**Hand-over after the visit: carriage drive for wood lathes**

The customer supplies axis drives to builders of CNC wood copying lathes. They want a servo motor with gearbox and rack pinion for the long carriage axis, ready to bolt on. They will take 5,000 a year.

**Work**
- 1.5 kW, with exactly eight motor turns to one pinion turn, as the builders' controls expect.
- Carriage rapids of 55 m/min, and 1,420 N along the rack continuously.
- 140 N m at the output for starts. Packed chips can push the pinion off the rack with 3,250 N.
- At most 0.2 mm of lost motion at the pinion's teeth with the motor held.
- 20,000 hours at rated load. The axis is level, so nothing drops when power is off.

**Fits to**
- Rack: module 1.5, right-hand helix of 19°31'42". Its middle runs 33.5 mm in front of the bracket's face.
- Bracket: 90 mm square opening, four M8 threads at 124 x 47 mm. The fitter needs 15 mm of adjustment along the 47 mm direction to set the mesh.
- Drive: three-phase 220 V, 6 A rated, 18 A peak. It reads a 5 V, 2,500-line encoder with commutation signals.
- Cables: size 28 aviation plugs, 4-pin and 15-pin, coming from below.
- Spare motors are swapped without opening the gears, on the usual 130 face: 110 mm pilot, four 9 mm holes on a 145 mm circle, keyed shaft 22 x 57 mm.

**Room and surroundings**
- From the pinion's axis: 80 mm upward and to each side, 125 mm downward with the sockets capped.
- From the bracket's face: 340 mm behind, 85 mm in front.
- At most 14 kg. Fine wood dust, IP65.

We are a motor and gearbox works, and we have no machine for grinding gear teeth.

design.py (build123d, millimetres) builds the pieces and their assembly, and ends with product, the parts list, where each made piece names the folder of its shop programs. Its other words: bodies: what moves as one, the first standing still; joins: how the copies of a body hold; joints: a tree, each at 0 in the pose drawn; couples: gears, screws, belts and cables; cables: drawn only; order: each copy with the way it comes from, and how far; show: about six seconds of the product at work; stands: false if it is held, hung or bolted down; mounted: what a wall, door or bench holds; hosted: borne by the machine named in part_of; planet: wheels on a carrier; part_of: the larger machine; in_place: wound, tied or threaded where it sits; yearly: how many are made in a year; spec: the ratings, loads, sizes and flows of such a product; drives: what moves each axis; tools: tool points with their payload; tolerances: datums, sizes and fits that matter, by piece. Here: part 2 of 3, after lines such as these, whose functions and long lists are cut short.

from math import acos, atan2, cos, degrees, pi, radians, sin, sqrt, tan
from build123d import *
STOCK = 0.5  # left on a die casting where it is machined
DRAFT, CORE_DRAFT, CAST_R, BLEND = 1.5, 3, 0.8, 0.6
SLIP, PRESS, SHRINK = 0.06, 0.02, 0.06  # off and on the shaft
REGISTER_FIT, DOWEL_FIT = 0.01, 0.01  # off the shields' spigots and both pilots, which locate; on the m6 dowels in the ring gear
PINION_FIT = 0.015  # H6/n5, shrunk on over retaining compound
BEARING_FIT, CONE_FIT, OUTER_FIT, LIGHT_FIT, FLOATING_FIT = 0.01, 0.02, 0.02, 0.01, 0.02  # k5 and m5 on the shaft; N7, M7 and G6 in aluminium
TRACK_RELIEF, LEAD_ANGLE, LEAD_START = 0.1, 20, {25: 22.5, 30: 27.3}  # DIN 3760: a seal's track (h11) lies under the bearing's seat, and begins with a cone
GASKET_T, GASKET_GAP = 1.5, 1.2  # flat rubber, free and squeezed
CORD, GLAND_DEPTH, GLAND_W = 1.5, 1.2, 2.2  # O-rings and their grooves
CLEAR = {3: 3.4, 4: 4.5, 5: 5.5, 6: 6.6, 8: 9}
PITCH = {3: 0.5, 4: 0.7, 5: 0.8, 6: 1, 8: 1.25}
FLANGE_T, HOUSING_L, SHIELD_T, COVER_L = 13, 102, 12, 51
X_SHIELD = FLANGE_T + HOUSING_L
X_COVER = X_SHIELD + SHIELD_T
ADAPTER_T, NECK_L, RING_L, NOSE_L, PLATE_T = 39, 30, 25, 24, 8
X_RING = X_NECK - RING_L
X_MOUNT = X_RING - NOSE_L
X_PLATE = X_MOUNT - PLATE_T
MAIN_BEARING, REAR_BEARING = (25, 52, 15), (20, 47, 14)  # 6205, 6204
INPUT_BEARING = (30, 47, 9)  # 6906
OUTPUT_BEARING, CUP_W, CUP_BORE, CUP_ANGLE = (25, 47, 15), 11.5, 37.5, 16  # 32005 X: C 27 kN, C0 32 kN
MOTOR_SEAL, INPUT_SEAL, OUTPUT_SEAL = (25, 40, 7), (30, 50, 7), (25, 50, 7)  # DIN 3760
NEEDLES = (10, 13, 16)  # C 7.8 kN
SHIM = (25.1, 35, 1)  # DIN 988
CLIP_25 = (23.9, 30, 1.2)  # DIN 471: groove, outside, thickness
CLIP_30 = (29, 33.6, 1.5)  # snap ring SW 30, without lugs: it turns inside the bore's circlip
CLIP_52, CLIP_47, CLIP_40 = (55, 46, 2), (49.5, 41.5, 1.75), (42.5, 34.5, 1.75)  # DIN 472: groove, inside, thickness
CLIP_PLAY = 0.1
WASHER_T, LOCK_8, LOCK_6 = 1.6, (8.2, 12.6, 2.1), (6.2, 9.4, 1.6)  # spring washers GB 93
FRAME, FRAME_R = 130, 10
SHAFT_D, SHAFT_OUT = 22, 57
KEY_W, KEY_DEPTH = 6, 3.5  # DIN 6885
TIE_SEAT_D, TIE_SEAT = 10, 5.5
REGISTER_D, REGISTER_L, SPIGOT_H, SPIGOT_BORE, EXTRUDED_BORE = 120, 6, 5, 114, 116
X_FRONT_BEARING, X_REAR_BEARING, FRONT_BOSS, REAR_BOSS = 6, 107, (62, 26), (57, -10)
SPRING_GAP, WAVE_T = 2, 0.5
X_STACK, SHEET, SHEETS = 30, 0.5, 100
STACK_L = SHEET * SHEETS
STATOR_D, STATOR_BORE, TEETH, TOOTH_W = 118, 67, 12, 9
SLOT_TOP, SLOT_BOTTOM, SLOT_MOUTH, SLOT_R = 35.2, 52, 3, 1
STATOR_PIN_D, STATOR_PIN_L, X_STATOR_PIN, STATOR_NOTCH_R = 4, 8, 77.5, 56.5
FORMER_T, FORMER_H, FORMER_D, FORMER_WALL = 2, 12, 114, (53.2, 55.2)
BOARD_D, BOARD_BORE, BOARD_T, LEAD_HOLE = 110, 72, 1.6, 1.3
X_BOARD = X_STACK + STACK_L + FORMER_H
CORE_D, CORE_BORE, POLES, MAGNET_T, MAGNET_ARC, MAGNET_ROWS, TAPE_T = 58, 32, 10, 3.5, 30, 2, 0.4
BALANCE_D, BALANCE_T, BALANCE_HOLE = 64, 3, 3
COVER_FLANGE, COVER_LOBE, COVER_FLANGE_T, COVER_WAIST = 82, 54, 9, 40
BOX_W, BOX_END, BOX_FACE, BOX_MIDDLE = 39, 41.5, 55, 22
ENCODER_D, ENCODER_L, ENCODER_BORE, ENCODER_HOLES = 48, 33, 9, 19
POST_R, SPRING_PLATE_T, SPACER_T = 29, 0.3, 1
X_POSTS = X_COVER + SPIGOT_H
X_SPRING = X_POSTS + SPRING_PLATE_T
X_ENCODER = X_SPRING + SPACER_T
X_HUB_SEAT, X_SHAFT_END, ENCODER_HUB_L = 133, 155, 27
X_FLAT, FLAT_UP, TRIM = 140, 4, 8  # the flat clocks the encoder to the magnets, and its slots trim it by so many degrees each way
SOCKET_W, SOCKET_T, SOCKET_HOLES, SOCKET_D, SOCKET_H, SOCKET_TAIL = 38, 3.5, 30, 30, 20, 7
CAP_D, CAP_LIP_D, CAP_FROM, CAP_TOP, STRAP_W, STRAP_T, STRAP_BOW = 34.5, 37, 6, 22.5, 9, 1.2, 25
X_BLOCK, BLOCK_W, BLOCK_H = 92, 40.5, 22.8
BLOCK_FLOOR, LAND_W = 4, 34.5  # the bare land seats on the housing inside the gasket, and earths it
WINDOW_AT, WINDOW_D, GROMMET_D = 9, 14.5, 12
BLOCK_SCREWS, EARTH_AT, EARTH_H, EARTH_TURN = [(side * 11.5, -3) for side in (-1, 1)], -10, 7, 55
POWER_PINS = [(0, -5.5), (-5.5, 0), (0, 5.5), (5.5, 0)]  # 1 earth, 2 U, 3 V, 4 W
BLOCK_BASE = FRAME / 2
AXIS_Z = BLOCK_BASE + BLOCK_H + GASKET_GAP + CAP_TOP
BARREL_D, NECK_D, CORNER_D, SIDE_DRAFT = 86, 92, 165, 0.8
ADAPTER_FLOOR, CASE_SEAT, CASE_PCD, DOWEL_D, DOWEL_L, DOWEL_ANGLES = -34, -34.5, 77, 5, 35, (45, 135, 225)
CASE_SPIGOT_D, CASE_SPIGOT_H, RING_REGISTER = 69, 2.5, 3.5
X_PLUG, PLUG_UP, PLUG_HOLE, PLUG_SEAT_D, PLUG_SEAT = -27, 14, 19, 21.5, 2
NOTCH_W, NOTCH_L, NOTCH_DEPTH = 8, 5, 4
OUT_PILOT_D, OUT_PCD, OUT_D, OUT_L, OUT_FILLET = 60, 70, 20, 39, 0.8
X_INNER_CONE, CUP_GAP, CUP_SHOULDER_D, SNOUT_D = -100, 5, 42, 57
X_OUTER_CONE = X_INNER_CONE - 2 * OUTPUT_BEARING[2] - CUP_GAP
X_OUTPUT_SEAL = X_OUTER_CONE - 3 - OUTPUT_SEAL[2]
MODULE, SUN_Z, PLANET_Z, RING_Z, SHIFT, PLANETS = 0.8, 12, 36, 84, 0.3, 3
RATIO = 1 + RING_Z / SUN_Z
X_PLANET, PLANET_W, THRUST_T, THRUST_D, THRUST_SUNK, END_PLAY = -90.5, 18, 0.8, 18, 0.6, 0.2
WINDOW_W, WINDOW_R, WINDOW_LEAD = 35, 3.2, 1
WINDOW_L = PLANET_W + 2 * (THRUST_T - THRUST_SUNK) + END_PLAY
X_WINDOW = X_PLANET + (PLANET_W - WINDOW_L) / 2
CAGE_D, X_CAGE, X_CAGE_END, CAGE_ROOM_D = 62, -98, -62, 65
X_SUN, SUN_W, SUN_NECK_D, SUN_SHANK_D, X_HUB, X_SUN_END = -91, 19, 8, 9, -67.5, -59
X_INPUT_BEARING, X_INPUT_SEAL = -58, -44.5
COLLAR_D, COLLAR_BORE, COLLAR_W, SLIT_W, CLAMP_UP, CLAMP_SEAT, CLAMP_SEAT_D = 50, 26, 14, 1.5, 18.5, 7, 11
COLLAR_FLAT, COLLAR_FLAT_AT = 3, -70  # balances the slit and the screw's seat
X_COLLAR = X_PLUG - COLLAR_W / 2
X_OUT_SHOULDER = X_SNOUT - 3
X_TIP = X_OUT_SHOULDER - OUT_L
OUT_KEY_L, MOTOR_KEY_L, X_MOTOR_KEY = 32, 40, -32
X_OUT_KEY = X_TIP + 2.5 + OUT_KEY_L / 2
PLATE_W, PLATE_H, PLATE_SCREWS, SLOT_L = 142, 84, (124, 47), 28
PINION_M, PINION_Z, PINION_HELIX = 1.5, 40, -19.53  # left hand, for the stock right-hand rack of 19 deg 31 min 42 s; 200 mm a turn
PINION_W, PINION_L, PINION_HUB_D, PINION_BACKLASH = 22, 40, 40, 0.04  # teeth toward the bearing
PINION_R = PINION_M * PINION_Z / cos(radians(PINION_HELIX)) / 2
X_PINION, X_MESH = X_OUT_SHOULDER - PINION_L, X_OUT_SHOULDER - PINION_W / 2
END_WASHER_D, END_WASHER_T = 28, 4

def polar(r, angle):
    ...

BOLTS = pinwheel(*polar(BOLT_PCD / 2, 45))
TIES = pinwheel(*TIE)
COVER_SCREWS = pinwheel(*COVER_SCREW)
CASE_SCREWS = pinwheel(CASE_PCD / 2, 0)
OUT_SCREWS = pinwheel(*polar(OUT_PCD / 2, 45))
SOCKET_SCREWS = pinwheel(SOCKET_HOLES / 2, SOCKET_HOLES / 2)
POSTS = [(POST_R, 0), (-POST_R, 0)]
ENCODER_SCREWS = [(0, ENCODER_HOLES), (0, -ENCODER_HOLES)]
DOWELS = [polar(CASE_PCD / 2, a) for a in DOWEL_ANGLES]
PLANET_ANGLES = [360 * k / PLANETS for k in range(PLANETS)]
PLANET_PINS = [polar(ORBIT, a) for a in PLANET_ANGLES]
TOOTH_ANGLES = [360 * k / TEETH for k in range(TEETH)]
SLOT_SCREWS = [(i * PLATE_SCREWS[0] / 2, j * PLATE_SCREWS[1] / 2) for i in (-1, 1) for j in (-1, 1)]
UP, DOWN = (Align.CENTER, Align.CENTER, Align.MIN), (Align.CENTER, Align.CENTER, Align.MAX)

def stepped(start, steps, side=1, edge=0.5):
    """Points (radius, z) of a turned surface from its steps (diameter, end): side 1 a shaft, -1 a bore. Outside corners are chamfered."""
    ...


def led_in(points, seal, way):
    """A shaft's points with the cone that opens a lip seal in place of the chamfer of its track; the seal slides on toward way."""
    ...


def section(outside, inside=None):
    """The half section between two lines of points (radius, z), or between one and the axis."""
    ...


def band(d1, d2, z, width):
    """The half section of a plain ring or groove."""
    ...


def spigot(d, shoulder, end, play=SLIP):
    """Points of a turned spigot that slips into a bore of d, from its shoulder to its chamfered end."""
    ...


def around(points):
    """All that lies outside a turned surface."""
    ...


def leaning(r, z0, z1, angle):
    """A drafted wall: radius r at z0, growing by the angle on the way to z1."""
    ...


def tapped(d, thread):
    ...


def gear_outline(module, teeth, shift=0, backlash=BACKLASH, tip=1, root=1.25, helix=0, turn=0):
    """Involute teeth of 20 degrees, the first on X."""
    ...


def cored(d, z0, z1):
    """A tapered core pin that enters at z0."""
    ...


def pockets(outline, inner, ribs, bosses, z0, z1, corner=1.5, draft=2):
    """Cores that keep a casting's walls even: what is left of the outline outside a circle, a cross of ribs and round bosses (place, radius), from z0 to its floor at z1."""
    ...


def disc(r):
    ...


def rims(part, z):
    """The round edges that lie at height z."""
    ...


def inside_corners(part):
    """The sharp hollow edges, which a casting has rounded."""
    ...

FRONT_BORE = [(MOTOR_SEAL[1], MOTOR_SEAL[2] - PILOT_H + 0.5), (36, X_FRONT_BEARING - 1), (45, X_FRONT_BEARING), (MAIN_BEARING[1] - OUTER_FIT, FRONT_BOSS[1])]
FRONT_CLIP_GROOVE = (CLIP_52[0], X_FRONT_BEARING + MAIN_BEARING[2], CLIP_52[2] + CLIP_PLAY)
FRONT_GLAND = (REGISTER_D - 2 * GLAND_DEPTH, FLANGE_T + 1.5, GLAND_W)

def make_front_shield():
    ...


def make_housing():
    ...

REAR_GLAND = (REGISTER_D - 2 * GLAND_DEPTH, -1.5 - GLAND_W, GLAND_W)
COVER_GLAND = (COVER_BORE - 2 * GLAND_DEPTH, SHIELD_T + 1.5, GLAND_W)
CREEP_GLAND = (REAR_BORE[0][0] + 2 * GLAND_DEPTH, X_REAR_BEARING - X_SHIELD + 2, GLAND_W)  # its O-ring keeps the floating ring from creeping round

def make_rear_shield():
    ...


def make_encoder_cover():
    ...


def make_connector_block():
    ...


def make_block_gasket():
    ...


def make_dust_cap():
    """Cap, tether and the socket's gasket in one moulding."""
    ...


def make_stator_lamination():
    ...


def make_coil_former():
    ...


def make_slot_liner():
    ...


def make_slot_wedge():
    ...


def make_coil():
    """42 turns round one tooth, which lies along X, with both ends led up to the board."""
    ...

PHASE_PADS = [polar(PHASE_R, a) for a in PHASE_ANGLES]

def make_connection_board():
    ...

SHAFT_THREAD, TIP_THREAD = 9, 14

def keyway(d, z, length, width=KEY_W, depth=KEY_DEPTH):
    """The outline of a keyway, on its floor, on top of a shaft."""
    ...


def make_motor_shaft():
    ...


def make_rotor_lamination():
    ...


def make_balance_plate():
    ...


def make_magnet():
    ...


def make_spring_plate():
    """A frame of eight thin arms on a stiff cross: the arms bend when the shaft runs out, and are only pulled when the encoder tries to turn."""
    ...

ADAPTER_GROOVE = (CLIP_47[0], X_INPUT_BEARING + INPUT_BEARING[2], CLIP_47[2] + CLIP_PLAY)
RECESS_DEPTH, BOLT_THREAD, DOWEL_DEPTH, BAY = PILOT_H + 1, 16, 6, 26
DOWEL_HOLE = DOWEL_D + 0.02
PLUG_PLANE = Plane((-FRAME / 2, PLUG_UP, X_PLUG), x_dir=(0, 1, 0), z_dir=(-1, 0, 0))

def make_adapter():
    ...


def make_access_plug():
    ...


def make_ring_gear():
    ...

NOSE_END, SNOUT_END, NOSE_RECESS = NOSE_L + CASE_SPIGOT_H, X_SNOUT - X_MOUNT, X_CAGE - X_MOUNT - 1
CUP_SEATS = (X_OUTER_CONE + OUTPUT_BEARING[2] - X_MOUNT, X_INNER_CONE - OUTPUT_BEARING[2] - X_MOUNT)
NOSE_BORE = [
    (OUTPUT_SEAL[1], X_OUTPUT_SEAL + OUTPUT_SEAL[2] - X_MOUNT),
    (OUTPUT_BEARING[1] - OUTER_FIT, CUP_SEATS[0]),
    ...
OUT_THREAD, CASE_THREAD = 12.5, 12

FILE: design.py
def output_housing_casting():
    back, recess, seal, cup = NOSE_L + STOCK, NOSE_RECESS + STOCK, NOSE_BORE[0][1] - STOCK, OUTPUT_BEARING[1] / 2 - STOCK
    front, rear = CUP_SEATS[0] - STOCK, CUP_SEATS[1] + STOCK
    # cored from both faces
    cores = pockets(disc(39.5), 34, 6, [(p, 5.3) for p in OUT_SCREWS] + [(p, 4.6) for p in CASE_SCREWS], -STOCK, 16.5, 2)
    cores += pockets(disc(31), 26.8, 0, [(p, 7) for p in OUT_SCREWS], recess, rear + 1, 1.8, 1.8)
    with BuildPart() as notch:
        for z in (-STOCK, NOTCH_L):
            lean = (NOTCH_L / 2 - z) * tan(radians(CORE_DRAFT))
            with BuildSketch(Plane.XY.offset(z)):
                with Locations((-BARREL_D / 2, 0)):
                    RectangleRounded(2 * (NOTCH_DEPTH + lean), NOTCH_W + 2 * lean, 2 + lean)
        loft(ruled=True)
        fillet(notch.faces().sort_by(Axis.Z)[-1].edges(), CAST_R)
    with BuildPart() as nose:
        outside = [*leaning(SNOUT_D / 2, -PLATE_T, SNOUT_END, -1)[::-1], *leaning(OUT_PILOT_D / 2 + STOCK, -PLATE_T, -STOCK, DRAFT)]
        outside += [*leaning(BARREL_D / 2, back, -STOCK, -1)[::-1], *leaning(CASE_SPIGOT_D / 2 + STOCK, NOSE_END + STOCK, back, DRAFT)[::-1]]
        inside = [*leaning(OUTPUT_SEAL[1] / 2 - STOCK, SNOUT_END, seal, -2), *leaning(cup, seal, front, -DRAFT), *leaning(CUP_SHOULDER_D / 2 - STOCK, front, rear, -2)]
        inside += [*leaning(cup, recess, rear, -DRAFT)[::-1], *leaning(CAGE_ROOM_D / 2 - STOCK, NOSE_END + STOCK, recess, -2)[::-1]]
        revolve(section(outside, inside), Axis.Z)
        add(cores, mode=Mode.SUBTRACT)
        for places, d, z0, z1 in ((OUT_SCREWS, 4.5, -STOCK, OUT_THREAD + 3), (CASE_SCREWS, 3.8, back, NOSE_L - CASE_THREAD - 1)):
            with Locations(*places):
                add(cored(d, z0, z1), mode=Mode.SUBTRACT)
        fillet(inside_corners(nose.part), BLEND)
        add(notch.part, mode=Mode.SUBTRACT)
    return nose.part


def make_output_housing():
    with BuildPart() as nose:
        add(output_housing_casting())
        split(bisect_by=Plane.XY.offset(NOSE_END), keep=Keep.BOTTOM)
        revolve(around(spigot(OUT_PILOT_D, 0, -PLATE_T, REGISTER_FIT)), Axis.Z, mode=Mode.SUBTRACT)
        revolve(around(spigot(CASE_SPIGOT_D, NOSE_L, NOSE_END)), Axis.Z, mode=Mode.SUBTRACT)
        revolve(section(stepped(SNOUT_END, NOSE_BORE, -1)), Axis.Z, mode=Mode.SUBTRACT)
        with Locations(*[Pos(p) * Rot(180, 0, 0) for p in OUT_SCREWS]):
            add(tapped(6, OUT_THREAD), mode=Mode.SUBTRACT)
        with Locations(*[(x, y, NOSE_L) for x, y in CASE_SCREWS]):
            add(tapped(5, CASE_THREAD), mode=Mode.SUBTRACT)
        with Locations(*[(x, y, NOSE_L) for x, y in DOWELS]):
            Cylinder(DOWEL_HOLE / 2, DOWEL_DEPTH, align=DOWN, mode=Mode.SUBTRACT)
    return nose.part


def make_mounting_plate():
    with BuildPart() as plate:
        with BuildSketch():
            RectangleRounded(PLATE_W, PLATE_H, 1)
            with Locations(*SLOT_SCREWS):
                SlotOverall(SLOT_L, CLEAR[8], rotation=90, mode=Mode.SUBTRACT)
        extrude(amount=PLATE_T)
        with Locations((0, 0, PLATE_T)):
            CounterSinkHole(OUT_PILOT_D / 2, OUT_PILOT_D / 2 + 0.5, counter_sink_angle=90)
        with Locations(*OUT_SCREWS):
            Hole(CLEAR[6] / 2)
    return plate.part


# ---------------------------------------------------------------- reducer: running parts
HUB_STEPS = [
    (21, X_INPUT_BEARING - 3),
    (34, X_INPUT_BEARING),
    (INPUT_BEARING[0] + BEARING_FIT, X_INPUT_BEARING + INPUT_BEARING[2] + CLIP_30[2] / 2),
    (INPUT_SEAL[0] - TRACK_RELIEF, X_COLLAR),
    (COLLAR_BORE - 0.02, X_COLLAR + COLLAR_W),
]
HUB_OUTSIDE = led_in(stepped(X_HUB, HUB_STEPS, edge=0.4), INPUT_SEAL, -1)
HUB_SEAT = stepped(X_HUB, [(SUN_SHANK_D, 0)], -1, 0.4)[:2] + [(SUN_SHANK_D / 2, X_SUN_END)]
HUB_BORE = [(SHAFT_D / 2, -SHAFT_OUT - 1)] + stepped(X_HUB, [(SHAFT_D, X_COLLAR + COLLAR_W)], -1)[2:]
HUB_VENT = 6
HUB_GROOVE = (CLIP_30[0], X_INPUT_BEARING + INPUT_BEARING[2], CLIP_30[2] + CLIP_PLAY)


def make_input_hub():
    with BuildPart() as hub:
        revolve(section(HUB_OUTSIDE, [*HUB_SEAT, (HUB_VENT / 2, X_SUN_END), (HUB_VENT / 2, HUB_BORE[0][1]), *HUB_BORE]), Axis.Z)
        revolve(band(FRAME, *HUB_GROOVE), Axis.Z, mode=Mode.SUBTRACT)
        with Locations((0, 0, X_COLLAR + 1)):
            Box(SLIT_W, FRAME, COLLAR_W, align=UP, mode=Mode.SUBTRACT)
    return hub.part


def make_clamp_collar():
    with BuildPart() as collar:
        revolve(section(stepped(0, [(COLLAR_D, COLLAR_W)]), stepped(0, [(COLLAR_BORE, COLLAR_W)], -1, 0.3)), Axis.Z)
        with Locations((0, COLLAR_D / 2, 0)):
            Box(SLIT_W, COLLAR_D, COLLAR_W, align=UP, mode=Mode.SUBTRACT)
        for d, start, way in ((CLAMP_SEAT_D, -CLAMP_SEAT, -1), (CLEAR[6], 0, -1), (6, 0, 1)):
            with BuildSketch(Plane.YZ.offset(start)):
                with Locations((CLAMP_UP, COLLAR_W / 2)):
                    Circle(d / 2)
            extrude(amount=way * COLLAR_D, mode=Mode.SUBTRACT)
        with Locations(Rot(0, 0, COLLAR_FLAT_AT) * Pos(COLLAR_D / 2 - COLLAR_FLAT, 0)):
            Box(COLLAR_D, COLLAR_D, COLLAR_W, align=(Align.MIN, Align.CENTER, Align.MIN), mode=Mode.SUBTRACT)
    return collar.part


KNURL_D, KNURL_L = SUN_SHANK_D + 0.1, 4.5  # behind the ground pilot a hard straight knurl bites into the hub; drawn plain
SUN_STEPS = [(MODULE * (SUN_Z + 2 + 2 * SHIFT), X_SUN + SUN_W), (SUN_NECK_D, X_HUB), (KNURL_D, X_HUB + KNURL_L), (SUN_SHANK_D + PRESS, X_SUN_END)]


def make_sun():
    with BuildPart() as sun:
        with Locations((0, 0, X_SUN)):
            add(toothed(gear_outline(MODULE, SUN_Z, SHIFT, tip=1.1), SUN_W))
        with Locations((0, 0, X_SUN + SUN_W)):
            Cylinder(SUN_STEPS[0][0], X_SUN_END - X_SUN - SUN_W, align=UP)
        revolve(section(stepped(X_SUN, SUN_STEPS, edge=0.4)), Axis.Z, mode=Mode.INTERSECT)
    return sun.part


def toothed(outline, width):
    with BuildPart() as teeth:
        extrude(outline, width, dir=(0, 0, 1))
    return teeth.part


PLANET_OUTSIDE = stepped(0, [(MODULE * (PLANET_Z + 2 - 2 * SHIFT), PLANET_W)], edge=0.3)
PLANET_RECESS_D, PLANET_RECESS = THRUST_D + 0.3, THRUST_SUNK + END_PLAY / 2  # each thrust washer lies in one, in grease, and can't be wiped off
PLANET_RACE_D = NEEDLES[1] + 0.01  # G6 on an h5 pin: the needles have 0.006 to 0.023 of play
PLANET_BORE = stepped(0, [(PLANET_RECESS_D, PLANET_RECESS), (PLANET_RACE_D, PLANET_W - PLANET_RECESS), (PLANET_RECESS_D, PLANET_W)], -1, 0.3)


def make_planet():
    with BuildPart() as planet:
        extrude(gear_outline(MODULE, PLANET_Z, -SHIFT, tip=1.1), PLANET_W, dir=(0, 0, 1))
        revolve(section(PLANET_OUTSIDE, PLANET_BORE), Axis.Z, mode=Mode.INTERSECT)
    return planet.part


CARRIER_GROOVE = (CLIP_25[0], X_OUTER_CONE - SHIM[2] - CLIP_25[2], CLIP_25[2] + CLIP_PLAY)  # the preload keeps the circlip on the outer flank
CARRIER_STEPS = [
    (OUT_D + PINION_FIT, X_OUT_SHOULDER),
    (OUTPUT_SEAL[0] - TRACK_RELIEF, CARRIER_GROOVE[1] + CLIP_25[2] / 2),
    (OUTPUT_BEARING[0] + CONE_FIT, X_INNER_CONE),
    (31, X_CAGE),
    (CAGE_D, X_CAGE_END),
]
CARRIER_OUTSIDE = led_in(stepped(X_TIP, CARRIER_STEPS), OUTPUT_SEAL, 1)
CARRIER_FILLETS = {(CARRIER_STEPS[k][0] / 2, CARRIER_STEPS[k][1]): radius for k, radius in ((0, OUT_FILLET), (2, 0.5), (3, 1))}
CAGE_WAIST = [(CAGE_D / 2, X_WINDOW + 0.2 - WINDOW_LEAD), (CAGE_D / 2 - WINDOW_LEAD, X_WINDOW + 0.2)]  # its flanks lead the planets into their windows
CAGE_WAIST += [(r, 2 * X_WINDOW + WINDOW_L - z) for r, z in CAGE_WAIST[::-1]]
CARRIER_BORE_D, CARRIER_BORE_L = 24, X_CAGE_END - X_WINDOW + 2
PIN_HOLE, PIN_L, X_PIN, PIN_VENT = NEEDLES[0] - PRESS, 30, X_CAGE + 2, 5  # the pins stand between a shoulder and a circlip
PIN_GUIDE = NEEDLES[0] + 0.01  # the needles' track slides through the rear web unhurt
PIN_GROOVE = (CLIP_40[0], X_PIN + PIN_L, CLIP_40[2] + CLIP_PLAY)
PIN_RECESS = [(20, PIN_GROOVE[1] - 1)] + stepped(X_PIN, [(40, X_CAGE_END)], -1)[2:]


def make_carrier():
    with BuildPart() as carrier:
        revolve(section(CARRIER_OUTSIDE), Axis.Z)
        for (r, z), radius in CARRIER_FILLETS.items():
            fillet(rims(carrier, z).sort_by(SortBy.RADIUS)[0], radius)
        revolve(band(FRAME, *CARRIER_GROOVE), Axis.Z, mode=Mode.SUBTRACT)
        revolve(around(CAGE_WAIST), Axis.Z, mode=Mode.SUBTRACT)
        with Locations((0, 0, X_CAGE_END)):
            Cylinder(CARRIER_BORE_D / 2, CARRIER_BORE_L, align=DOWN, mode=Mode.SUBTRACT)
        for a in PLANET_ANGLES:
            with BuildSketch(Plane((0, 0, X_WINDOW + WINDOW_L / 2), x_dir=(*polar(1, a + 90), 0), z_dir=(*polar(1, a), 0))):
                RectangleRounded(WINDOW_W, WINDOW_L, WINDOW_R)
            extrude(amount=CAGE_D, mode=Mode.SUBTRACT)
        revolve(section(PIN_RECESS), Axis.Z, mode=Mode.SUBTRACT)
        revolve(band(0, *PIN_GROOVE), Axis.Z, mode=Mode.SUBTRACT)
        with Locations(*[(x, y, X_CAGE_END) for x, y in PLANET_PINS]):
            CounterBoreHole(PIN_VENT / 2, PIN_HOLE / 2, X_CAGE_END - X_PIN)
            Hole(PIN_GUIDE / 2, X_CAGE_END - X_PLANET)
        extrude(keyway(OUT_D, X_OUT_KEY, OUT_KEY_L), KEY_W, mode=Mode.SUBTRACT)
        with Locations(Pos(0, 0, X_TIP) * Rot(180, 0, 0)):
            add(tapped(6, TIP_THREAD), mode=Mode.SUBTRACT)
    return carrier.part


PINION_OUTSIDE = stepped(0, [(2 * (PINION_R + PINION_M), PINION_W), (PINION_HUB_D, PINION_L)])
PINION_BORE = stepped(0, [(OUT_D, PINION_L)], -1, OUT_FILLET + 0.1)
PINION_KEYWAY = OUT_D / 2 + 2.8


def make_pinion():
    twist = degrees(PINION_W * tan(radians(PINION_HELIX)) / PINION_R)
    with BuildPart() as pinion:
        add(Solid.extrude_linear_with_rotation(gear_outline(PINION_M, PINION_Z, 0, PINION_BACKLASH, helix=PINION_HELIX).face(), (0, 0, 0), (0, 0, PINION_W), twist))
        revolve(section([(PINION_HUB_D / 2, PINION_W)] + PINION_OUTSIDE[-2:]), Axis.Z)
        revolve(section(PINION_BORE), Axis.Z, mode=Mode.SUBTRACT)
        Box(PINION_KEYWAY, KEY_W, PINION_L, align=(Align.MIN, Align.CENTER, Align.MIN), mode=Mode.SUBTRACT)
    return pinion.part


def make_end_washer():
    return make_ring(CLEAR[6], END_WASHER_D, END_WASHER_T)


def make_thrust_washer():
    return make_ring(NEEDLES[0] + 0.2, THRUST_D, THRUST_T)


# ---------------------------------------------------------------- bought parts
def make_ring(bore, outside, width, edge=0):
    with BuildPart() as ring:
        revolve(section(stepped(0, [(outside, width)], edge=edge), stepped(0, [(bore, width)], -1, edge) if bore else None), Axis.Z)
    return ring.part


def race(size):
    return size[0] + 0.32 * (size[1] - size[0])


def make_inner_ring(size):
    return make_ring(size[0], race(size), size[2], 0.5)


def make_outer_ring(size):
    return make_ring(race(size) + 0.1, size[1], size[2], 0.5)


def raceway(gap, z):
    return (CUP_BORE - gap) / 2 + z * tan(radians(CUP_ANGLE)), z


def make_cone():  # the inner ring with its rollers and cage as one body, large end toward +Z
    bore, _, width = OUTPUT_BEARING
    with BuildPart() as cone:
        revolve(section([raceway(0.04, 0), raceway(0.04, CUP_W), (CUP_BORE / 2, width)], stepped(0, [(bore, width)], -1, 0.6)), Axis.Z)
    return cone.part


def make_cup():
    with BuildPart() as cup:
        revolve(section(stepped(0, [(OUTPUT_BEARING[1], CUP_W)]), [raceway(0, 0), raceway(0, CUP_W)]), Axis.Z)
    return cup.part


def make_lip_seal(size):
    """Open side, with the sprung lip, toward +Z."""
    r, outer, width = size[0] / 2, size[1] / 2, size[2]
    with BuildPart() as seal:
        revolve(section([(outer - 0.5, 0), (outer + 0.1, 0.8), (outer + 0.1, width), (outer - 1.5, width), (outer - 1.5, 1.5), (r + 2.2, 1.5), (r + 2.2, width - 0.8)],
                        [(r + 0.8, 0), (r - 0.1, 0.4), (r + 0.8, 1.5), (r - 0.2, width - 1.6), (r + 0.6, width - 0.8)]), Axis.Z)
    return seal.part


def make_circlip(size):
    with BuildPart() as clip:
        revolve(band(size[0], size[1], 0, size[2]), Axis.Z, 340)
    return clip.part


def make_o_ring(groove):
    with BuildPart() as ring:
        Torus((groove + GLAND_DEPTH) / 2, CORD / 2)
    return ring.part


def make_wave_spring():
    wave = [(30 * k, (SPRING_GAP - WAVE_T) / 2 * (1 + cos(k * pi / 2))) for k in range(12)]
    edges = [Edge.make_spline([(*polar(r, a), z) for a, z in wave], periodic=True, parameters=list(range(13))) for r in (19.5, 23)]
    with BuildPart() as spring:
        add(Solid.extrude(Face.make_surface_from_curves(*edges), (0, 0, WAVE_T)))
    return spring.part


def make_cap_screw(d, length, knurls=0):
    head, key = {4: (7, 3), 5: (8.5, 4), 6: (10, 5), 8: (13, 6)}[d]
    with BuildPart() as screw:
        revolve(section([(d / 2 - 0.5, -length), (d / 2, 0.5 - length), (d / 2, 0), (head / 2, 0), (head / 2, 0.9 * d), (head / 2 - d / 10, d)]), Axis.Z)
        with BuildSketch(Plane.XY.offset(d)):
            RegularPolygon(key / 2, 6, major_radius=False)
        extrude(amount=-0.55 * d, mode=Mode.SUBTRACT)
        if knurls:
            with BuildSketch(Plane.XY.offset(0.1 * d)):
                with PolarLocations(head / 2, knurls):
                    Rectangle(0.25, 0.25, rotation=45)
            extrude(amount=0.7 * d, mode=Mode.SUBTRACT)
    return screw.part


def make_pan_screw(d, length, head, height, washers=0):
    with BuildPart() as screw:
        with Locations((0, 0, washers)):
            Cylinder(head / 2, height, align=UP)
        fillet(screw.edges().sort_by(Axis.Z)[-1], 0.55 * height)
        revolve(section([(0.4 * d, -length), (d / 2, 0.1 * d - length), (d / 2, washers)]), Axis.Z)
        if washers:
            revolve(section(stepped(0, [(head, 0.8), (head - 0.4, washers)], edge=0.2)), Axis.Z)
        with BuildSketch(Plane.XY.offset(washers + height)):
            Rectangle(0.55 * head, 0.2 * d)
            Rectangle(0.2 * d, 0.55 * head)
        extrude(amount=-0.6 * height, mode=Mode.SUBTRACT)
    return screw.part


def make_spring_washer(bore, outside, width):  # as pressed flat
    with BuildPart() as washer:
        revolve(section(stepped(0, [(outside, width)], edge=0.3), stepped(0, [(bore, width)], -1, 0)), Axis.Z, 352)
    return washer.part


def make_key():
    with BuildPart() as key:
        with BuildSketch():
            SlotOverall(OUT_KEY_L, KEY_W)
        extrude(amount=KEY_W)
    return key.part


def make_socket(pins, pin_d):
    with BuildPart() as socket:
        with BuildSketch():
            RectangleRounded(SOCKET_W, SOCKET_W, 4)
            with Locations(*SOCKET_SCREWS):
                Circle(CLEAR[3] / 2, mode=Mode.SUBTRACT)
        extrude(amount=SOCKET_T)
        revolve(section([(10.5, -3), (10.5, 0), (CAP_D / 2 - 0.7, 0), (CAP_D / 2 - 0.7, CAP_FROM), (SOCKET_D / 2, CAP_FROM), (SOCKET_D / 2, SOCKET_H - 0.6), (SOCKET_D / 2 - 0.6, SOCKET_H)],
                        [(0, -3), (0, 8), (13, 8), (13, SOCKET_H)]), Axis.Z)
        with Locations((13, 0, 8)):  # polarising key
            Box(2.4, 2.5, SOCKET_H - 9, align=UP)
        with Locations(*[(x, y, -SOCKET_TAIL) for x, y in pins]):
            Cylinder(pin_d / 2, SOCKET_TAIL + SOCKET_H - 3, align=UP)
    return socket.part


SIGNAL_PINS = [(0, 0)] + [polar(4, 72 * k) for k in range(5)] + [polar(8, 40 * k) for k in range(9)]
HEADER, HEADER_W = Rot(0, 0, 45) * Pos(ENCODER_D / 2 + 2, 0, X_COVER + BOX_MIDDLE - X_ENCODER), 18


def make_encoder_case():
    with BuildPart() as case:
        revolve(section(stepped(0, [(ENCODER_D, ENCODER_L)]), [(7.05, 0), (7.05, 12), (22, 12), (22, 17), (7.05, 17), (7.05, ENCODER_L)]), Axis.Z)
        with Locations(HEADER):  # keyed 15-way plug and header
            Box(6, HEADER_W, 6)
        with Locations(*[Pos(p) * Rot(180, 0, 0) for p in ENCODER_SCREWS]):
            Cylinder(3 / 2, 7, align=DOWN, mode=Mode.SUBTRACT)
    return case.part


def make_encoder_hub():
    """Hollow shaft with the glass code disc, whose U track is set to the flat in the bore."""
    end, glass = X_SHAFT_END - X_HUB_SEAT + 0.5, X_ENCODER - X_HUB_SEAT + 14
    with BuildPart() as hub:
        revolve(section([(7, 0), (7, glass), (21, glass), (21, glass + 1), (7, glass + 1), (7, ENCODER_HUB_L)], [(ENCODER_BORE / 2 + 0.4, 0), (ENCODER_BORE / 2, 0.4), (ENCODER_BORE / 2, end), (CLEAR[4] / 2, end), (CLEAR[4] / 2, ENCODER_HUB_L)]), Axis.Z)
        with Locations((0, FLAT_UP + 0.02, end)):
            Box(ENCODER_BORE - 2, 1, X_SHAFT_END - X_FLAT - 1, align=(Align.CENTER, Align.MIN, Align.MAX))
    return hub.part


def make_grommet():
    with BuildPart() as grommet:
        r, end = GROMMET_D / 2, BLOCK_FLOOR + 0.5
        revolve(section([(r - 0.4, -7.5), (r + 0.1, -6.5), (r + 0.1, 0), (r + 0.5, 0), (r + 0.5, 0.9), (r + 0.2, 0.9), (r + 0.2, end)], [(4.8, -7.5), (4.8, 1), (5.3, end)]), Axis.Z)
    return grommet.part


def make_ring_terminal():
    with BuildPart() as terminal:
        with BuildSketch():
            Circle(4)
            with Locations((5, 0)):
                Rectangle(8, 3.2)
            Circle(4.3 / 2, mode=Mode.SUBTRACT)
        extrude(amount=0.8)
        with Locations((7.2, 0, 0)):
            Box(3.6, 3.2, 3, align=UP)
    return terminal.part


# ---------------------------------------------------------------- places
def at(x, where=(0, 0), turn=0):
    """On the axis, or beside it, at station x."""
    return Plane((x, 0, AXIS_Z), x_dir=(0, 1, 0), z_dir=(1, 0, 0)).location * Pos(where) * Rot(0, 0, turn)


def below(x, drop, where=(0, 0)):
    """On a connector face, looking down."""
    return Plane((x, 0, AXIS_Z - drop), x_dir=(0, 1, 0), z_dir=(0, 0, -1)).location * Pos(where)


FLIP = Rot(180, 0, 0)
SOCKETS = [(X_BLOCK, BLOCK_BASE + BLOCK_H + GASKET_GAP), (X_COVER + BOX_MIDDLE, BOX_FACE + GASKET_GAP)]
OUTPUT_BEARINGS = [at(X_MOUNT + CUP_SEATS[0]) * FLIP, at(X_MOUNT + CUP_SEATS[1])]
WASHER_SEATS = [(FLANGE_T, p) for p in BOLTS] + [(X_MOUNT, p) for p in SLOT_SCREWS]

if __name__ == "__main__":
    stator_lamination, rotor_lamination, coil_former, slot_liner, slot_wedge = make_stator_lamination(), make_rotor_lamination(), make_coil_former(), make_slot_liner(), make_slot_wedge()
    coil, magnet, balance_plate, dust_cap, planet, thrust_washer = make_coil(), make_magnet(), make_balance_plate(), make_dust_cap(), make_planet(), make_thrust_washer()
    cone, cup, clip_25, dowel = make_cone(), make_cup(), make_circlip(CLIP_25), make_ring(0, DOWEL_D, DOWEL_L, 0.5)
    shield_o_ring, needle_cage, planet_pin = make_o_ring(FRONT_GLAND[0]), make_ring(NEEDLES[0] + 0.01, *NEEDLES[1:]), make_ring(0, NEEDLES[0], PIN_L, 0.6)
    washer, spring_washer, lock_washer, spacer = make_ring(8.4, 16, WASHER_T), make_spring_washer(*LOCK_8), make_spring_washer(*LOCK_6), make_ring(3.2, 7, SPACER_T)
    motor_screw, plate_screw, tie_screw, case_screw = make_cap_screw(8, 30, knurls=48), make_cap_screw(8, 25), make_cap_screw(5, 120), make_cap_screw(5, 70)
    face_screw, block_screw = make_cap_screw(6, 20), make_cap_screw(4, 10)
    cover_screw, socket_screw, encoder_screw = make_pan_screw(4, 18.2, 7, 2.6, 1.8), make_pan_screw(3, 10, 5.6, 2.4), make_pan_screw(3, 6, 5.6, 2.4)
    assembly = Compound(children=[
        at(0) * make_front_shield(),  # Front shield-1
        at(FLANGE_T) * make_housing(),  # Housing-1
        at(X_SHIELD) * make_rear_shield(),  # Rear shield-1
        at(X_COVER) * make_encoder_cover(),  # Encoder cover-1
        *[at(X_COVER - TIE_SEAT, p) * tie_screw for p in TIES],  # Tie screw
        *[at(X_COVER + COVER_FLANGE_T, p) * cover_screw for p in COVER_SCREWS],  # Cover screw
        *[at(x + GLAND_W / 2) * shield_o_ring for x in (FRONT_GLAND[1], X_SHIELD + REAR_GLAND[1])],  # Shield O-ring
        at(X_SHIELD + COVER_GLAND[1] + GLAND_W / 2) * make_o_ring(COVER_GLAND[0]),  # Cover O-ring-1
        at(X_SHIELD + CREEP_GLAND[1] + GLAND_W / 2) * make_o_ring(REAR_BEARING[1]),  # Bearing O-ring-1
        *[at(X_STACK + k * SHEET) * stator_lamination for k in range(SHEETS)],  # Stator lamination
        below(X_STATOR_PIN, STATOR_NOTCH_R + 0.3) * make_ring(0, STATOR_PIN_D, STATOR_PIN_L, 0.4),  # Stator pin-1
        *[place * coil_former for place in (at(X_STACK) * FLIP, at(X_STACK + STACK_L))],  # Coil former
        *[at(X_STACK - FORMER_T, turn=a + 180 / TEETH) * slot_liner for a in TOOTH_ANGLES],  # Slot liner
        *[at(X_STACK + STACK_L / 2, turn=a + 180 / TEETH) * Plane.YZ.offset(SLOT_TOP).location * slot_wedge for a in TOOTH_ANGLES],  # Slot wedge
        *[at(X_STACK + STACK_L / 2, turn=a) * coil for a in TOOTH_ANGLES],  # Coil

        at(X_BOARD) * make_connection_board(),  # Connection board-1
        at(0) * make_motor_shaft(),  # Motor shaft-1
        *[at(X_STACK + k * SHEET) * rotor_lamination for k in range(SHEETS)],  # Rotor lamination
        *[at(x) * balance_plate for x in (X_STACK - BALANCE_T, X_STACK + STACK_L)],  # Balance plate
        *[at(X_STACK + row * STACK_L / MAGNET_ROWS, turn=(k + 0.5) * 360 / POLES - MAGNET_ARC / 2) * magnet for row in range(MAGNET_ROWS) for k in range(POLES)],  # Magnet
        at(X_STACK) * make_ring(CORE_D + 2 * MAGNET_T, CORE_D + 2 * (MAGNET_T + TAPE_T), STACK_L),  # Rotor tape-1
        at(X_FRONT_BEARING) * make_inner_ring(MAIN_BEARING),  # Main bearing inner ring-1
        at(X_FRONT_BEARING) * make_outer_ring(MAIN_BEARING),  # Main bearing outer ring-1
        *[at(x) * clip_25 for x in (X_FRONT_BEARING - CLIP_25[2], CARRIER_GROOVE[1])],  # Shaft circlip
        at(FRONT_CLIP_GROOVE[1]) * make_circlip(CLIP_52),  # Bore circlip-1
        at(X_REAR_BEARING) * make_inner_ring(REAR_BEARING),  # Rear bearing inner ring-1
        at(X_REAR_BEARING) * make_outer_ring(REAR_BEARING),  # Rear bearing outer ring-1
        at(X_REAR_BEARING + REAR_BEARING[2]) * make_wave_spring(),  # Wave spring-1
        at(FRONT_BORE[0][1] - MOTOR_SEAL[2]) * make_lip_seal(MOTOR_SEAL),  # Motor seal-1
        at(X_POSTS) * make_spring_plate(),  # Spring plate-1
        at(X_ENCODER) * make_encoder_case(),  # Encoder case-1
        at(X_HUB_SEAT) * make_encoder_hub(),  # Encoder hub-1
        *[place * encoder_screw for place in [at(X_POSTS, p) * FLIP for p in ENCODER_SCREWS] + [at(X_SPRING, p) for p in POSTS]],  # Encoder screw
        *[at(X_SPRING, p) * spacer for p in ENCODER_SCREWS],  # Encoder spacer
        at(X_HUB_SEAT + ENCODER_HUB_L) * make_cap_screw(4, 12),  # Encoder hub screw-1
        below(X_BLOCK + WINDOW_AT, FRAME / 2) * make_grommet(),  # Grommet-1
        below(X_BLOCK, FRAME / 2) * make_block_gasket(),  # Block gasket-1
        below(X_BLOCK, BLOCK_BASE) * make_connector_block(),  # Connector block-1
        *[below(X_BLOCK, BLOCK_BASE + BLOCK_FLOOR, p) * block_screw for p in BLOCK_SCREWS],  # Block screw
        below(X_BLOCK + EARTH_AT, BLOCK_BASE + EARTH_H) * Rot(0, 0, EARTH_TURN) * make_ring_terminal(),  # Earth terminal-1
        below(X_BLOCK + EARTH_AT, BLOCK_BASE + EARTH_H + 0.8) * make_pan_screw(4, 6.2, 7, 2.6, 1.8),  # Earth screw-1
        below(*SOCKETS[0]) * make_socket(POWER_PINS, 2.5),  # Power socket-1
        below(*SOCKETS[1]) * make_socket(SIGNAL_PINS, 1.2),  # Encoder socket-1
        *[below(*s) * dust_cap for s in SOCKETS],  # Dust cap
        *[below(x, drop + SOCKET_T, p) * socket_screw for x, drop in SOCKETS for p in SOCKET_SCREWS],  # Socket screw
        at(0) * make_adapter(),  # Adapter-1
        at(0) * PLUG_PLANE.offset(-PLUG_SEAT).location * make_access_plug(),  # Access plug-1
        at(X_RING) * make_ring_gear(),  # Ring gear-1
        at(X_MOUNT) * make_output_housing(),  # Output housing-1
        *[at(X_RING + (RING_L - DOWEL_L) / 2, p) * dowel for p in DOWELS],  # Dowel
        *[at(CASE_SEAT, p) * case_screw for p in CASE_SCREWS],  # Case screw
        at(0) * make_input_hub(),  # Input hub-1
        at(0) * make_sun(),  # Sun-1
        at(X_COLLAR) * make_clamp_collar(),  # Clamp collar-1
        at(X_PLUG, (-CLAMP_SEAT, CLAMP_UP)) * Rot(0, -90, 0) * make_cap_screw(6, 20),  # Clamp screw-1
        at(X_INPUT_BEARING) * make_inner_ring(INPUT_BEARING),  # Input bearing inner ring-1
        at(X_INPUT_BEARING) * make_outer_ring(INPUT_BEARING),  # Input bearing outer ring-1
        at(HUB_GROOVE[1]) * make_circlip(CLIP_30),  # Hub circlip-1
        at(ADAPTER_GROOVE[1]) * make_circlip(CLIP_47),  # Adapter circlip-1
        at(X_INPUT_SEAL + INPUT_SEAL[2]) * FLIP * make_lip_seal(INPUT_SEAL),  # Input seal-1
        at(0) * make_carrier(),  # Carrier-1
        *[at(X_PLANET, p, 180 / PLANET_Z) * planet for p in PLANET_PINS],  # Planet
        *[at(X_PLANET + (PLANET_W - NEEDLES[2]) / 2, p) * needle_cage for p in PLANET_PINS],  # Needle cage
        *[at(x, p) * thrust_washer for p in PLANET_PINS for x in (X_WINDOW, X_WINDOW + WINDOW_L - THRUST_T)],  # Thrust washer
        *[at(X_PIN, p) * planet_pin for p in PLANET_PINS],  # Planet pin
        at(PIN_GROOVE[1], turn=50) * make_circlip(CLIP_40),  # Pin circlip-1
        *[place * cone for place in OUTPUT_BEARINGS],  # Output bearing inner ring
        *[place * cup for place in OUTPUT_BEARINGS],  # Output bearing outer ring
        at(X_OUTER_CONE - SHIM[2]) * make_ring(*SHIM),  # Preload shim-1
        at(X_OUTPUT_SEAL) * make_lip_seal(OUTPUT_SEAL),  # Output seal-1
        at(X_PLATE) * make_mounting_plate(),  # Mounting plate-1
        *[at(X_PLATE - LOCK_6[2], p) * FLIP * face_screw for p in OUT_SCREWS],  # Face screw
        *[at(x, p) * washer for x, p in WASHER_SEATS],  # Washer
        *[at(x + WASHER_T, p) * spring_washer for x, p in WASHER_SEATS],  # Spring washer
        *[at(FLANGE_T + WASHER_T + LOCK_8[2], p) * motor_screw for p in BOLTS],  # Motor screw
        *[at(X_MOUNT + WASHER_T + LOCK_8[2], p) * plate_screw for p in SLOT_SCREWS],  # Plate screw
        Pos(X_OUT_KEY, 0, AXIS_Z + OUT_D / 2 - KEY_DEPTH) * make_key(),  # Key-1
        at(X_OUT_SHOULDER, turn=90) * FLIP * make_pinion(),  # Pinion-1
        at(X_PINION - END_WASHER_T) * make_end_washer(),  # End washer-1
        at(X_PINION - END_WASHER_T - LOCK_6[2]) * FLIP * make_cap_screw(6, 18),  # End screw-1
        *[place * FLIP * lock_washer for place in [at(X_PLATE, p) for p in OUT_SCREWS] + [at(X_PINION - END_WASHER_T)]],  # Lock washer
    ])


# ---------------------------------------------------------------- the product
def copies(name, last, first=1):
    return [f"{name}-{k}" for k in range(first, last + 1)]


def made(name, material, finish, **more):
    return {name: {"folder": name.lower().replace(" ", "_"), "material": material, "finish": finish, **more}}


def bearing(name, size, grams=None, inner=0.35):
    rings = {"inner": inner, "outer": 1 - inner}
    return {f"{name} {ring} ring": {"bought": size, **({"material": "bearing steel 100Cr6", "finish": "steel", "grams": round(grams * share)} if grams else {})} for ring, share in rings.items()}


def thread(d, start, end, male=False):
    return {"male": male, "d": d, "pitch": PITCH[d], "from": list(start), "to": list(end)}


def held(size, d, z):
    """The band of the round face of that diameter at height z."""
    return {"at": [d / 2, 0, round(z, 2)], "size": size}


def lands(gland):
    """A shield's spigot, before and behind its O-ring: at its largest it just fills the register."""
    return [held([-0.015, REGISTER_FIT], REGISTER_D - REGISTER_FIT, z) for z in (gland[1] - 0.4, gland[1] + GLAND_W + 0.4)]


def put(names, way, travel):
    return {"put": [names] if isinstance(names, str) else names, "from": way, "travel": travel}


def spot(place, x=0, y=0, z=0):
    return [round(v, 2) for v in (place * Pos(x, y, z)).position]


REAR, FRONT, BELOW, ABOVE, NEAR = [1, 0, 0], [-1, 0, 0], [0, 0, -1], [0, 0, 1], [0, -1, 0]
STATOR_SHEETS, ROTOR_SHEETS = copies("Stator lamination", SHEETS), copies("Rotor lamination", SHEETS)
MAGNETS, COILS, LINERS, WEDGES = copies("Magnet", POLES * MAGNET_ROWS), copies("Coil", TEETH), copies("Slot liner", TEETH), copies("Slot wedge", TEETH)
BLACK, SILVER = "#2b2b2e paint", "#d2d2d4 paint"
CLIP = {"material": "spring steel", "finish": "blackened steel", "flexible": True}
SEAL = {"material": "rubber NBR", "finish": "black rubber"}
MOTOR_TORQUE, MOTOR_PEAK, MOTOR_RPM, EFFICIENCY = 6, 18, 2500, 0.97
RATED, PEAK = round(MOTOR_TORQUE * RATIO * EFFICIENCY, 1), round(MOTOR_PEAK * RATIO * EFFICIENCY)
TOOTH_FORCE = 1000 * PEAK / PINION_R * Vector(tan(radians(PINION_HELIX)), -tan(radians(20)) / cos(radians(PINION_HELIX)), -1)


LOOP_AT, LOOP_R, LOOP_RISE, HARNESS_R, X_SLACK = (-23, -32), 8, 8, 29, 170  # service loops, which let each socket be drawn out and soldered


def passing(place, point, heading):
    """A point of a cable and its heading, both given in a place's own axes."""
    return ["frame", spot(place, *point), spot(Location((0, 0, 0), place.orientation), *Vector(heading).normalized())]


def phase_lead(k, finish):
    """From the connection board, round a loop behind it, through the grommet to the power socket."""
    (x, y), bend, hole = PHASE_PADS[k], 7 + 2.1 * k, ((-2.6, -1), (0, 0.5), (2.6, -1))[k]
    board, loop = at(X_BOARD + BOARD_T), at(X_BOARD + BOARD_T + bend, LOOP_AT)
    return {"d": 2, "finish": finish, "through": [
        *[passing(board, (x - bend + polar(bend, a)[0], y, polar(bend, a)[1]), (polar(1, a + 90)[0], 0, polar(1, a + 90)[1])) for a in (0, 45, 90)],
        *[passing(loop, (*polar(LOOP_R, 270 - a), LOOP_RISE * a / 270), (*polar(1, 180 - a), 0.2 * (0 < a < 270))) for a in range(0, 271, 45)],
        *[passing(below(X_BLOCK + WINDOW_AT, drop), hole, (0, 0, 1)) for drop in (EXTRUDED_BORE / 2, FRAME / 2)],
        passing(below(*SOCKETS[0], POWER_PINS[k + 1]), (0, 0, -SOCKET_TAIL), (0, 0, 1))]}


def earth_lead():
    """From its terminal once round the inside of the block: the last lead to come taut."""
    block = below(X_BLOCK, BLOCK_BASE)
    return {"d": 2, "finish": "#9ac832 plastic", "through": [
        passing(block * Pos(0, EARTH_AT, EARTH_H) * Rot(0, 0, EARTH_TURN), (9, 0, 1.5), (1, 0, 0.1)),
        passing(block, (8.5, 6, 10), (0, 1, 0.15)), passing(block, (0, 14, 11.5), (-1, 0, 0.15)), passing(block, (-12.5, 2, 15), (0, -1, 0.15)), passing(block, (-5, -5.5, 17.5), (1, 0, 0.1)),
        passing(below(*SOCKETS[0], POWER_PINS[0]), (-1.2, 0, 1 - SOCKET_TAIL), (1, 0, 0))]}


def harness():
    """Fifteen cores from the encoder's plug, in an S of 100 mm of slack behind the encoder, and down to the socket."""
    half, slack = HARNESS_R / 2, at(X_SLACK)
    return {"d": 4.5, "finish": "grey plastic", "through": [
        passing(at(X_ENCODER) * HEADER, (0.5, HEADER_W / 2, 0), (0, 1, 0)),
        passing(at((SOCKETS[1][0] + X_SLACK) / 2), polar(HARNESS_R, 125), (*polar(1, 215), 0.7)),
        *[passing(slack * Pos(-half, 0), polar(half, a), polar(1, a + 90)) for a in (180, 240, 300)],
        *[passing(slack * Pos(half, 0), polar(half, a), polar(1, a - 90)) for a in (180, 120, 60, 0)],
        passing(at((SOCKETS[1][0] + X_SLACK) / 2 + 1), polar(HARNESS_R, -42), (*polar(1, -132), -0.9)),
        passing(below(*SOCKETS[1]), (0, 0, -SOCKET_TAIL), (0, 0, 1))]}


product = {
    "name": "Servo motor 1.5 kW with 8:1 planetary reducer",
    "yearly": 5000,
    "part_of": "CNC wood copying lathe",
    "stands": False,
    "mounted": ["Mounting plate-1", *copies("Plate screw", 4)],
    "pieces": {
        **made("Front shield", "aluminium A380", BLACK),
        **made("Housing", "aluminium 6063-T6", "#2e2f36 paint"),
        **made("Rear shield", "aluminium A380", BLACK),
        **made("Encoder cover", "aluminium A380", BLACK),
        **made("Connector block", "aluminium A380", BLACK),
        **made("Block gasket", "rubber NBR", "black rubber"),
        **made("Dust cap", "rubber NBR", "black rubber"),
        **made("Stator lamination", "electrical steel M400-50A", "steel"),
        **made("Coil former", "PBT-GF30 V0", "#e6dcc0 plastic"),
        **made("Slot liner", "PET", "white plastic"),
        **made("Slot wedge", "PET", "white plastic"),
        **made("Connection board", "FR4", "green"),
        **made("Motor shaft", "steel C45", "steel"),
        **made("Rotor lamination", "electrical steel M400-50A", "steel"),
        **made("Balance plate", "aluminium 5052-H32", "aluminium"),
        **made("Spring plate", "stainless spring steel 301", "stainless steel"),
        **made("Adapter", "aluminium A380", SILVER),
        **made("Access plug", "rubber NBR", "dark grey rubber"),
        **made("Ring gear", "alloy steel 42CrMo4", SILVER),
        **made("Output housing", "aluminium A380", SILVER),
        **made("Input hub", "alloy steel 42CrMo4", "steel"),
        **made("Clamp collar", "steel C45", "blackened steel"),
        **made("Sun", "case-hardening steel 16MnCr5", "steel"),
        **made("Planet", "case-hardening steel 16MnCr5", "steel"),
        **made("Thrust washer", "spring steel", "steel"),
        **made("Carrier", "alloy steel 42CrMo4", "steel"),
        **made("Mounting plate", "mild steel S235", "blackened steel"),
        **made("Pinion", "steel C45", "steel"),
        **made("End washer", "mild steel S235", "blackened steel"),
        "Coil": {"bought": "enamelled copper winding wire 1.0 mm, class F, coil of 42 turns, 220 V 6 A", "material": "copper", "finish": "copper", "grams": 48},
        "Magnet": {"bought": "NdFeB arc magnet N38SH, R29 x 3.5 x 25", "material": "NdFeB", "finish": "nickel", "grams": 10.6},
        "Rotor tape": {"bought": "glass banding tape, resin bonded, 0.4 mm", "material": "glass fibre", "finish": "#cfc79a plastic", "grams": 7},
        **bearing("Main bearing", "ball bearing 6205-2Z/C3, 25 x 52 x 15", 130),
        **bearing("Rear bearing", "ball bearing 6204-2Z/C3, 20 x 47 x 14", 110),
        **bearing("Input bearing", "ball bearing 6906-2Z/C3, 30 x 47 x 9", 45),
        **bearing("Output bearing", "tapered roller bearing 32005 X, 25 x 47 x 15", 115, 0.7),
        "Preload shim": {"bought": "shim washer DIN 988 25x35x1, chosen for 0.03 of preload", "material": "spring steel", "finish": "steel", "grams": 3.7},
        "Needle cage": {"bought": "needle roller bearing cage K 10x13x16", "material": "bearing steel 100Cr6", "finish": "steel", "grams": 3},
        "Planet pin": {"bought": "hardened and ground bearing pin 10x30, h5, 60 HRC", "material": "bearing steel 100Cr6", "finish": "steel", "grams": 18.4},
        "Dowel": {"bought": "ISO2338 5x35"},
        "Stator pin": {"bought": "ISO2338 4x8"},
        "Key": {"bought": "parallel key DIN 6885 A 6x6x32", "material": "steel C45", "finish": "steel", "grams": 8.7},
        "Shaft circlip": {"bought": "circlip DIN 471 25x1.2", "grams": 2, **CLIP},
        "Hub circlip": {"bought": "snap ring SW 30, 1.5 thick", "grams": 2.4, **CLIP},
        "Bore circlip": {"bought": "circlip DIN 472 52x2", "grams": 8, **CLIP},
        "Adapter circlip": {"bought": "circlip DIN 472 47x1.75", "grams": 6, **CLIP},
        "Pin circlip": {"bought": "circlip DIN 472 40x1.75", "grams": 4.7, **CLIP},
        "Wave spring": {"bought": "wave spring washer 39 x 46 x 0.5, free height 3.5, 120 N at 2", "grams": 2, **CLIP},
        "Motor seal": {"bought": "shaft seal DIN 3760 AS 25x40x7", "grams": 9, **SEAL},
        "Input seal": {"bought": "shaft seal DIN 3760 AS 30x50x7", "grams": 13, **SEAL},
        "Output seal": {"bought": "shaft seal DIN 3760 AS 25x50x7", "grams": 14, **SEAL},
        "Shield O-ring": {"bought": "ORING 117x1.5"},
        "Cover O-ring": {"bought": "ORING 67x1.5"},
        "Bearing O-ring": {"bought": "ORING 47x1.5"},
        "Grommet": {"bought": "sleeved grommet for a 12 mm hole", "grams": 0.7, **SEAL},
        "Encoder case": {"bought": "hollow-shaft encoder 48 mm, 2500 lines with UVW, 5 V 0.2 A", "material": "aluminium 6061-T6", "finish": "dark grey plastic", "grams": 95,
                         "threads": [thread(3, (*p, 0), (*p, 7)) for p in ENCODER_SCREWS]},
        "Encoder hub": {"bought": "hollow-shaft encoder 48 mm, 2500 lines with UVW, 5 V 0.2 A", "material": "stainless steel 303", "finish": "stainless steel", "grams": 25},
        "Power socket": {"bought": "aviation socket size 28, 4 pins, 500 V 25 A, IP65", "material": "zinc", "finish": BLACK, "grams": 48},
        "Encoder socket": {"bought": "aviation socket size 28, 15 pins, 250 V 5 A, IP65", "material": "zinc", "finish": BLACK, "grams": 48},
        "Earth terminal": {"bought": "crimp ring terminal M4, 1.5 mm2", "material": "copper", "finish": "tin", "grams": 0.6},
        "Cover screw": {"bought": "pan head screw JIS B 1188 M4x20 with captive washers", "material": "cold-heading steel C10C", "finish": "zinc steel", "grams": 2.6, "threads": [thread(4, (0, 0, 0), (0, 0, -18.2), True)]},
        "Tie screw": {"bought": "ISO4762 M5x120", "finish": "zinc steel"},
        "Case screw": {"bought": "ISO4762 M5x70"},
        "Motor screw": {"bought": "ISO4762 M8x30", "finish": "#5a5652 steel"},
        "Plate screw": {"bought": "ISO4762 M8x25", "finish": "#5a5652 steel", "hosted": True},
        "Face screw": {"bought": "ISO4762 M6x20"},
        "Clamp screw": {"bought": "ISO4762 M6x20"},
        "End screw": {"bought": "ISO4762 M6x18"},
        "Block screw": {"bought": "ISO4762 M4x10"},
        "Encoder hub screw": {"bought": "ISO4762 M4x12"},
        "Earth screw": {"bought": "pan head screw JIS B 1188 M4x8 with captive washers", "material": "cold-heading steel C10C", "finish": "zinc steel", "grams": 1.7, "threads": [thread(4, (0, 0, 0), (0, 0, -6.2), True)]},
        "Socket screw": {"bought": "ISO7045 M3x10", "finish": "zinc steel"},
        "Encoder screw": {"bought": "ISO7045 M3x6", "finish": "zinc steel"},
        "Washer": {"bought": "ISO7089 M8", "finish": "zinc steel"},
        "Spring washer": {"bought": "spring lock washer GB 93 M8", "material": "spring steel", "finish": "#5a5652 steel", "grams": 1.1},
        "Lock washer": {"bought": "spring lock washer GB 93 M6", "material": "spring steel", "finish": "blackened steel", "grams": 0.5},
        "Encoder spacer": {"bought": "spacer washer 3.2 x 7 x 1", "material": "stainless steel 303", "finish": "stainless steel", "grams": 0.2},
    },
    "bodies": {
        "frame": ["Mounting plate-1"],
        "rotor": ["Motor shaft-1", *ROTOR_SHEETS, *MAGNETS, *copies("Balance plate", 2), "Rotor tape-1", "Main bearing inner ring-1", "Shaft circlip-1", "Rear bearing inner ring-1",
                  "Encoder hub-1", "Encoder hub screw-1", "Input hub-1", "Sun-1", "Clamp collar-1", "Clamp screw-1", "Input bearing inner ring-1", "Hub circlip-1"],
        "output": ["Carrier-1", *copies("Planet pin", PLANETS), *copies("Needle cage", PLANETS), *copies("Thrust washer", 2 * PLANETS), *copies("Output bearing inner ring", 2),
                   "Preload shim-1", "Shaft circlip-2", "Pin circlip-1", "Key-1", "Pinion-1", "End washer-1", "Lock washer-5", "End screw-1"],
        **{f"planet {k}": [f"Planet-{k}"] for k in range(1, PLANETS + 1)},
    },
    "joins": [
        # the housing is heated to 180 C and shrunk over the stack
        *[[sheet, "Housing-1", "press"] for sheet in STATOR_SHEETS], ["Stator pin-1", "Housing-1", "press"],
        *[[sheet, following, "press"] for pack in (STATOR_SHEETS, ROTOR_SHEETS) for sheet, following in zip(pack, pack[1:])],
        # one varnish dip bonds stack, formers, liners, coils and wedges wherever they touch
        ["Coil former-1", STATOR_SHEETS[0], "glue"], ["Coil former-2", STATOR_SHEETS[-1], "glue"],
        *[[name, liner, "glue"] for names in (COILS, WEDGES) for name, liner in zip(names, LINERS)],
        *[[name, "Coil former-2", "glue"] for name in COILS + LINERS],
        *[[name, "Connection board-1", "solder"] for name in COILS],
        *[[name, "Motor shaft-1", "press"] for name in ROTOR_SHEETS + copies("Balance plate", 2)],
        *[[name, f"Balance plate-{k // POLES + 1}", "glue"] for k, name in enumerate(MAGNETS)],
        *[[name, "Rotor tape-1", "glue"] for name in MAGNETS],
        ["Main bearing inner ring-1", "Motor shaft-1", "press"], ["Rear bearing inner ring-1", "Motor shaft-1", "press"],
        ["Main bearing outer ring-1", "Front shield-1", "press"], ["Input bearing inner ring-1", "Input hub-1", "press"], ["Input bearing outer ring-1", "Adapter-1", "press"],
        *[[ring, "Carrier-1", "press"] for ring in copies("Output bearing inner ring", 2)],
        *[[ring, "Output housing-1", "press"] for ring in copies("Output bearing outer ring", 2)],
        ["Shaft circlip-1", "Motor shaft-1", "snap"], ["Shaft circlip-2", "Carrier-1", "snap"], ["Hub circlip-1", "Input hub-1", "snap"],
        ["Bore circlip-1", "Front shield-1", "snap"], ["Adapter circlip-1", "Adapter-1", "snap"], ["Pin circlip-1", "Carrier-1", "snap"],
        ["Motor seal-1", "Front shield-1", "press"], ["Input seal-1", "Adapter-1", "press"], ["Output seal-1", "Output housing-1", "press"],
        # this outer ring floats along the axis; a squeezed O-ring only keeps it from creeping round
        ["Bearing O-ring-1", "Rear bearing outer ring-1", "press"],
        ["Grommet-1", "Housing-1", "press"], ["Access plug-1", "Adapter-1", "snap"], *[[name, "Ring gear-1", "press"] for name in copies("Dowel", len(DOWELS))],
        # the pinion is heated to 180 C and shrunk on over retaining compound; the key is its second hold, and the end screw is tightened to 6 N m
        ["Pinion-1", "Carrier-1", "press"],
        # the clamp screw, at 14 N m, closes the collar and the slit hub on the motor shaft
        ["Sun-1", "Input hub-1", "press"], ["Clamp collar-1", "Input hub-1", "clamp"], ["Input hub-1", "Motor shaft-1", "clamp"],
        *[[pin, "Carrier-1", "press"] for pin in copies("Planet pin", PLANETS)],
    ],
    "joints": [
        {"name": "output", "type": "hinge", "on": "frame", "moves": "output", "at": spot(at(X_MOUNT)), "axis": REAR},
        {"name": "rotor", "type": "hinge", "on": "frame", "moves": "rotor", "at": spot(at(X_FRONT_BEARING)), "axis": REAR},
        *[{"name": f"planet {k}", "type": "hinge", "on": "output", "moves": f"planet {k}", "at": list(at(X_PLANET + PLANET_W / 2, p).position), "axis": REAR} for k, p in enumerate(PLANET_PINS, 1)],
    ],
    "couples": [
        {"follows": "rotor", "drive": "output", "ratio": RATIO, "between": ["Sun-1", "Planet-1"], "planet": True},
        *[{"follows": f"planet {k}", "drive": "output", "ratio": -RING_Z / PLANET_Z, "between": [f"Planet-{k}", "Ring gear-1"], "planet": True} for k in range(1, PLANETS + 1)],
    ],
    "drives": [{"joint": "output", "by": ["Coil-1", "Magnet-1"], "rated": RATED, "peak": PEAK, "speed": MOTOR_RPM * 6 / RATIO, "brake": False}],
    "tools": [{"on": "Pinion-1", "at": spot(at(X_MESH, (PINION_R, 0))), "payload_kg": 145}],
    # Supply, from the servo drive in the lathe's cabinet, whose stop button opens the drive's contactor:
    #   the fuse (16 A) and the overload and short-circuit trips are the drive's; the winding board is not on the mains
    #   3 x 220 V, 6 A rated, 18 A peak: power socket pins 2, 3, 4 -> leads U, V, W (1.5 mm2) -> connection board -> four coils a phase, in star
    #   earth: power socket pin 1 -> ring terminal under the earth screw -> the block's bare land -> housing -> bare spigots of shields and cover
    #   5 V, 0.2 A: encoder socket pins 2, 3 -> 15-core harness -> encoder; A, B, Z return on pins 4 to 9, U, V, W on 10 to 15, shield on 1
    #   no brake, no fan; the drive's thermal model guards the winding, as both sockets' pins are all taken
    "cables": [
        *[phase_lead(k, finish) for k, finish in enumerate(("red plastic", "blue plastic", "black plastic"))],
        earth_lead(),
        harness(),
    ],
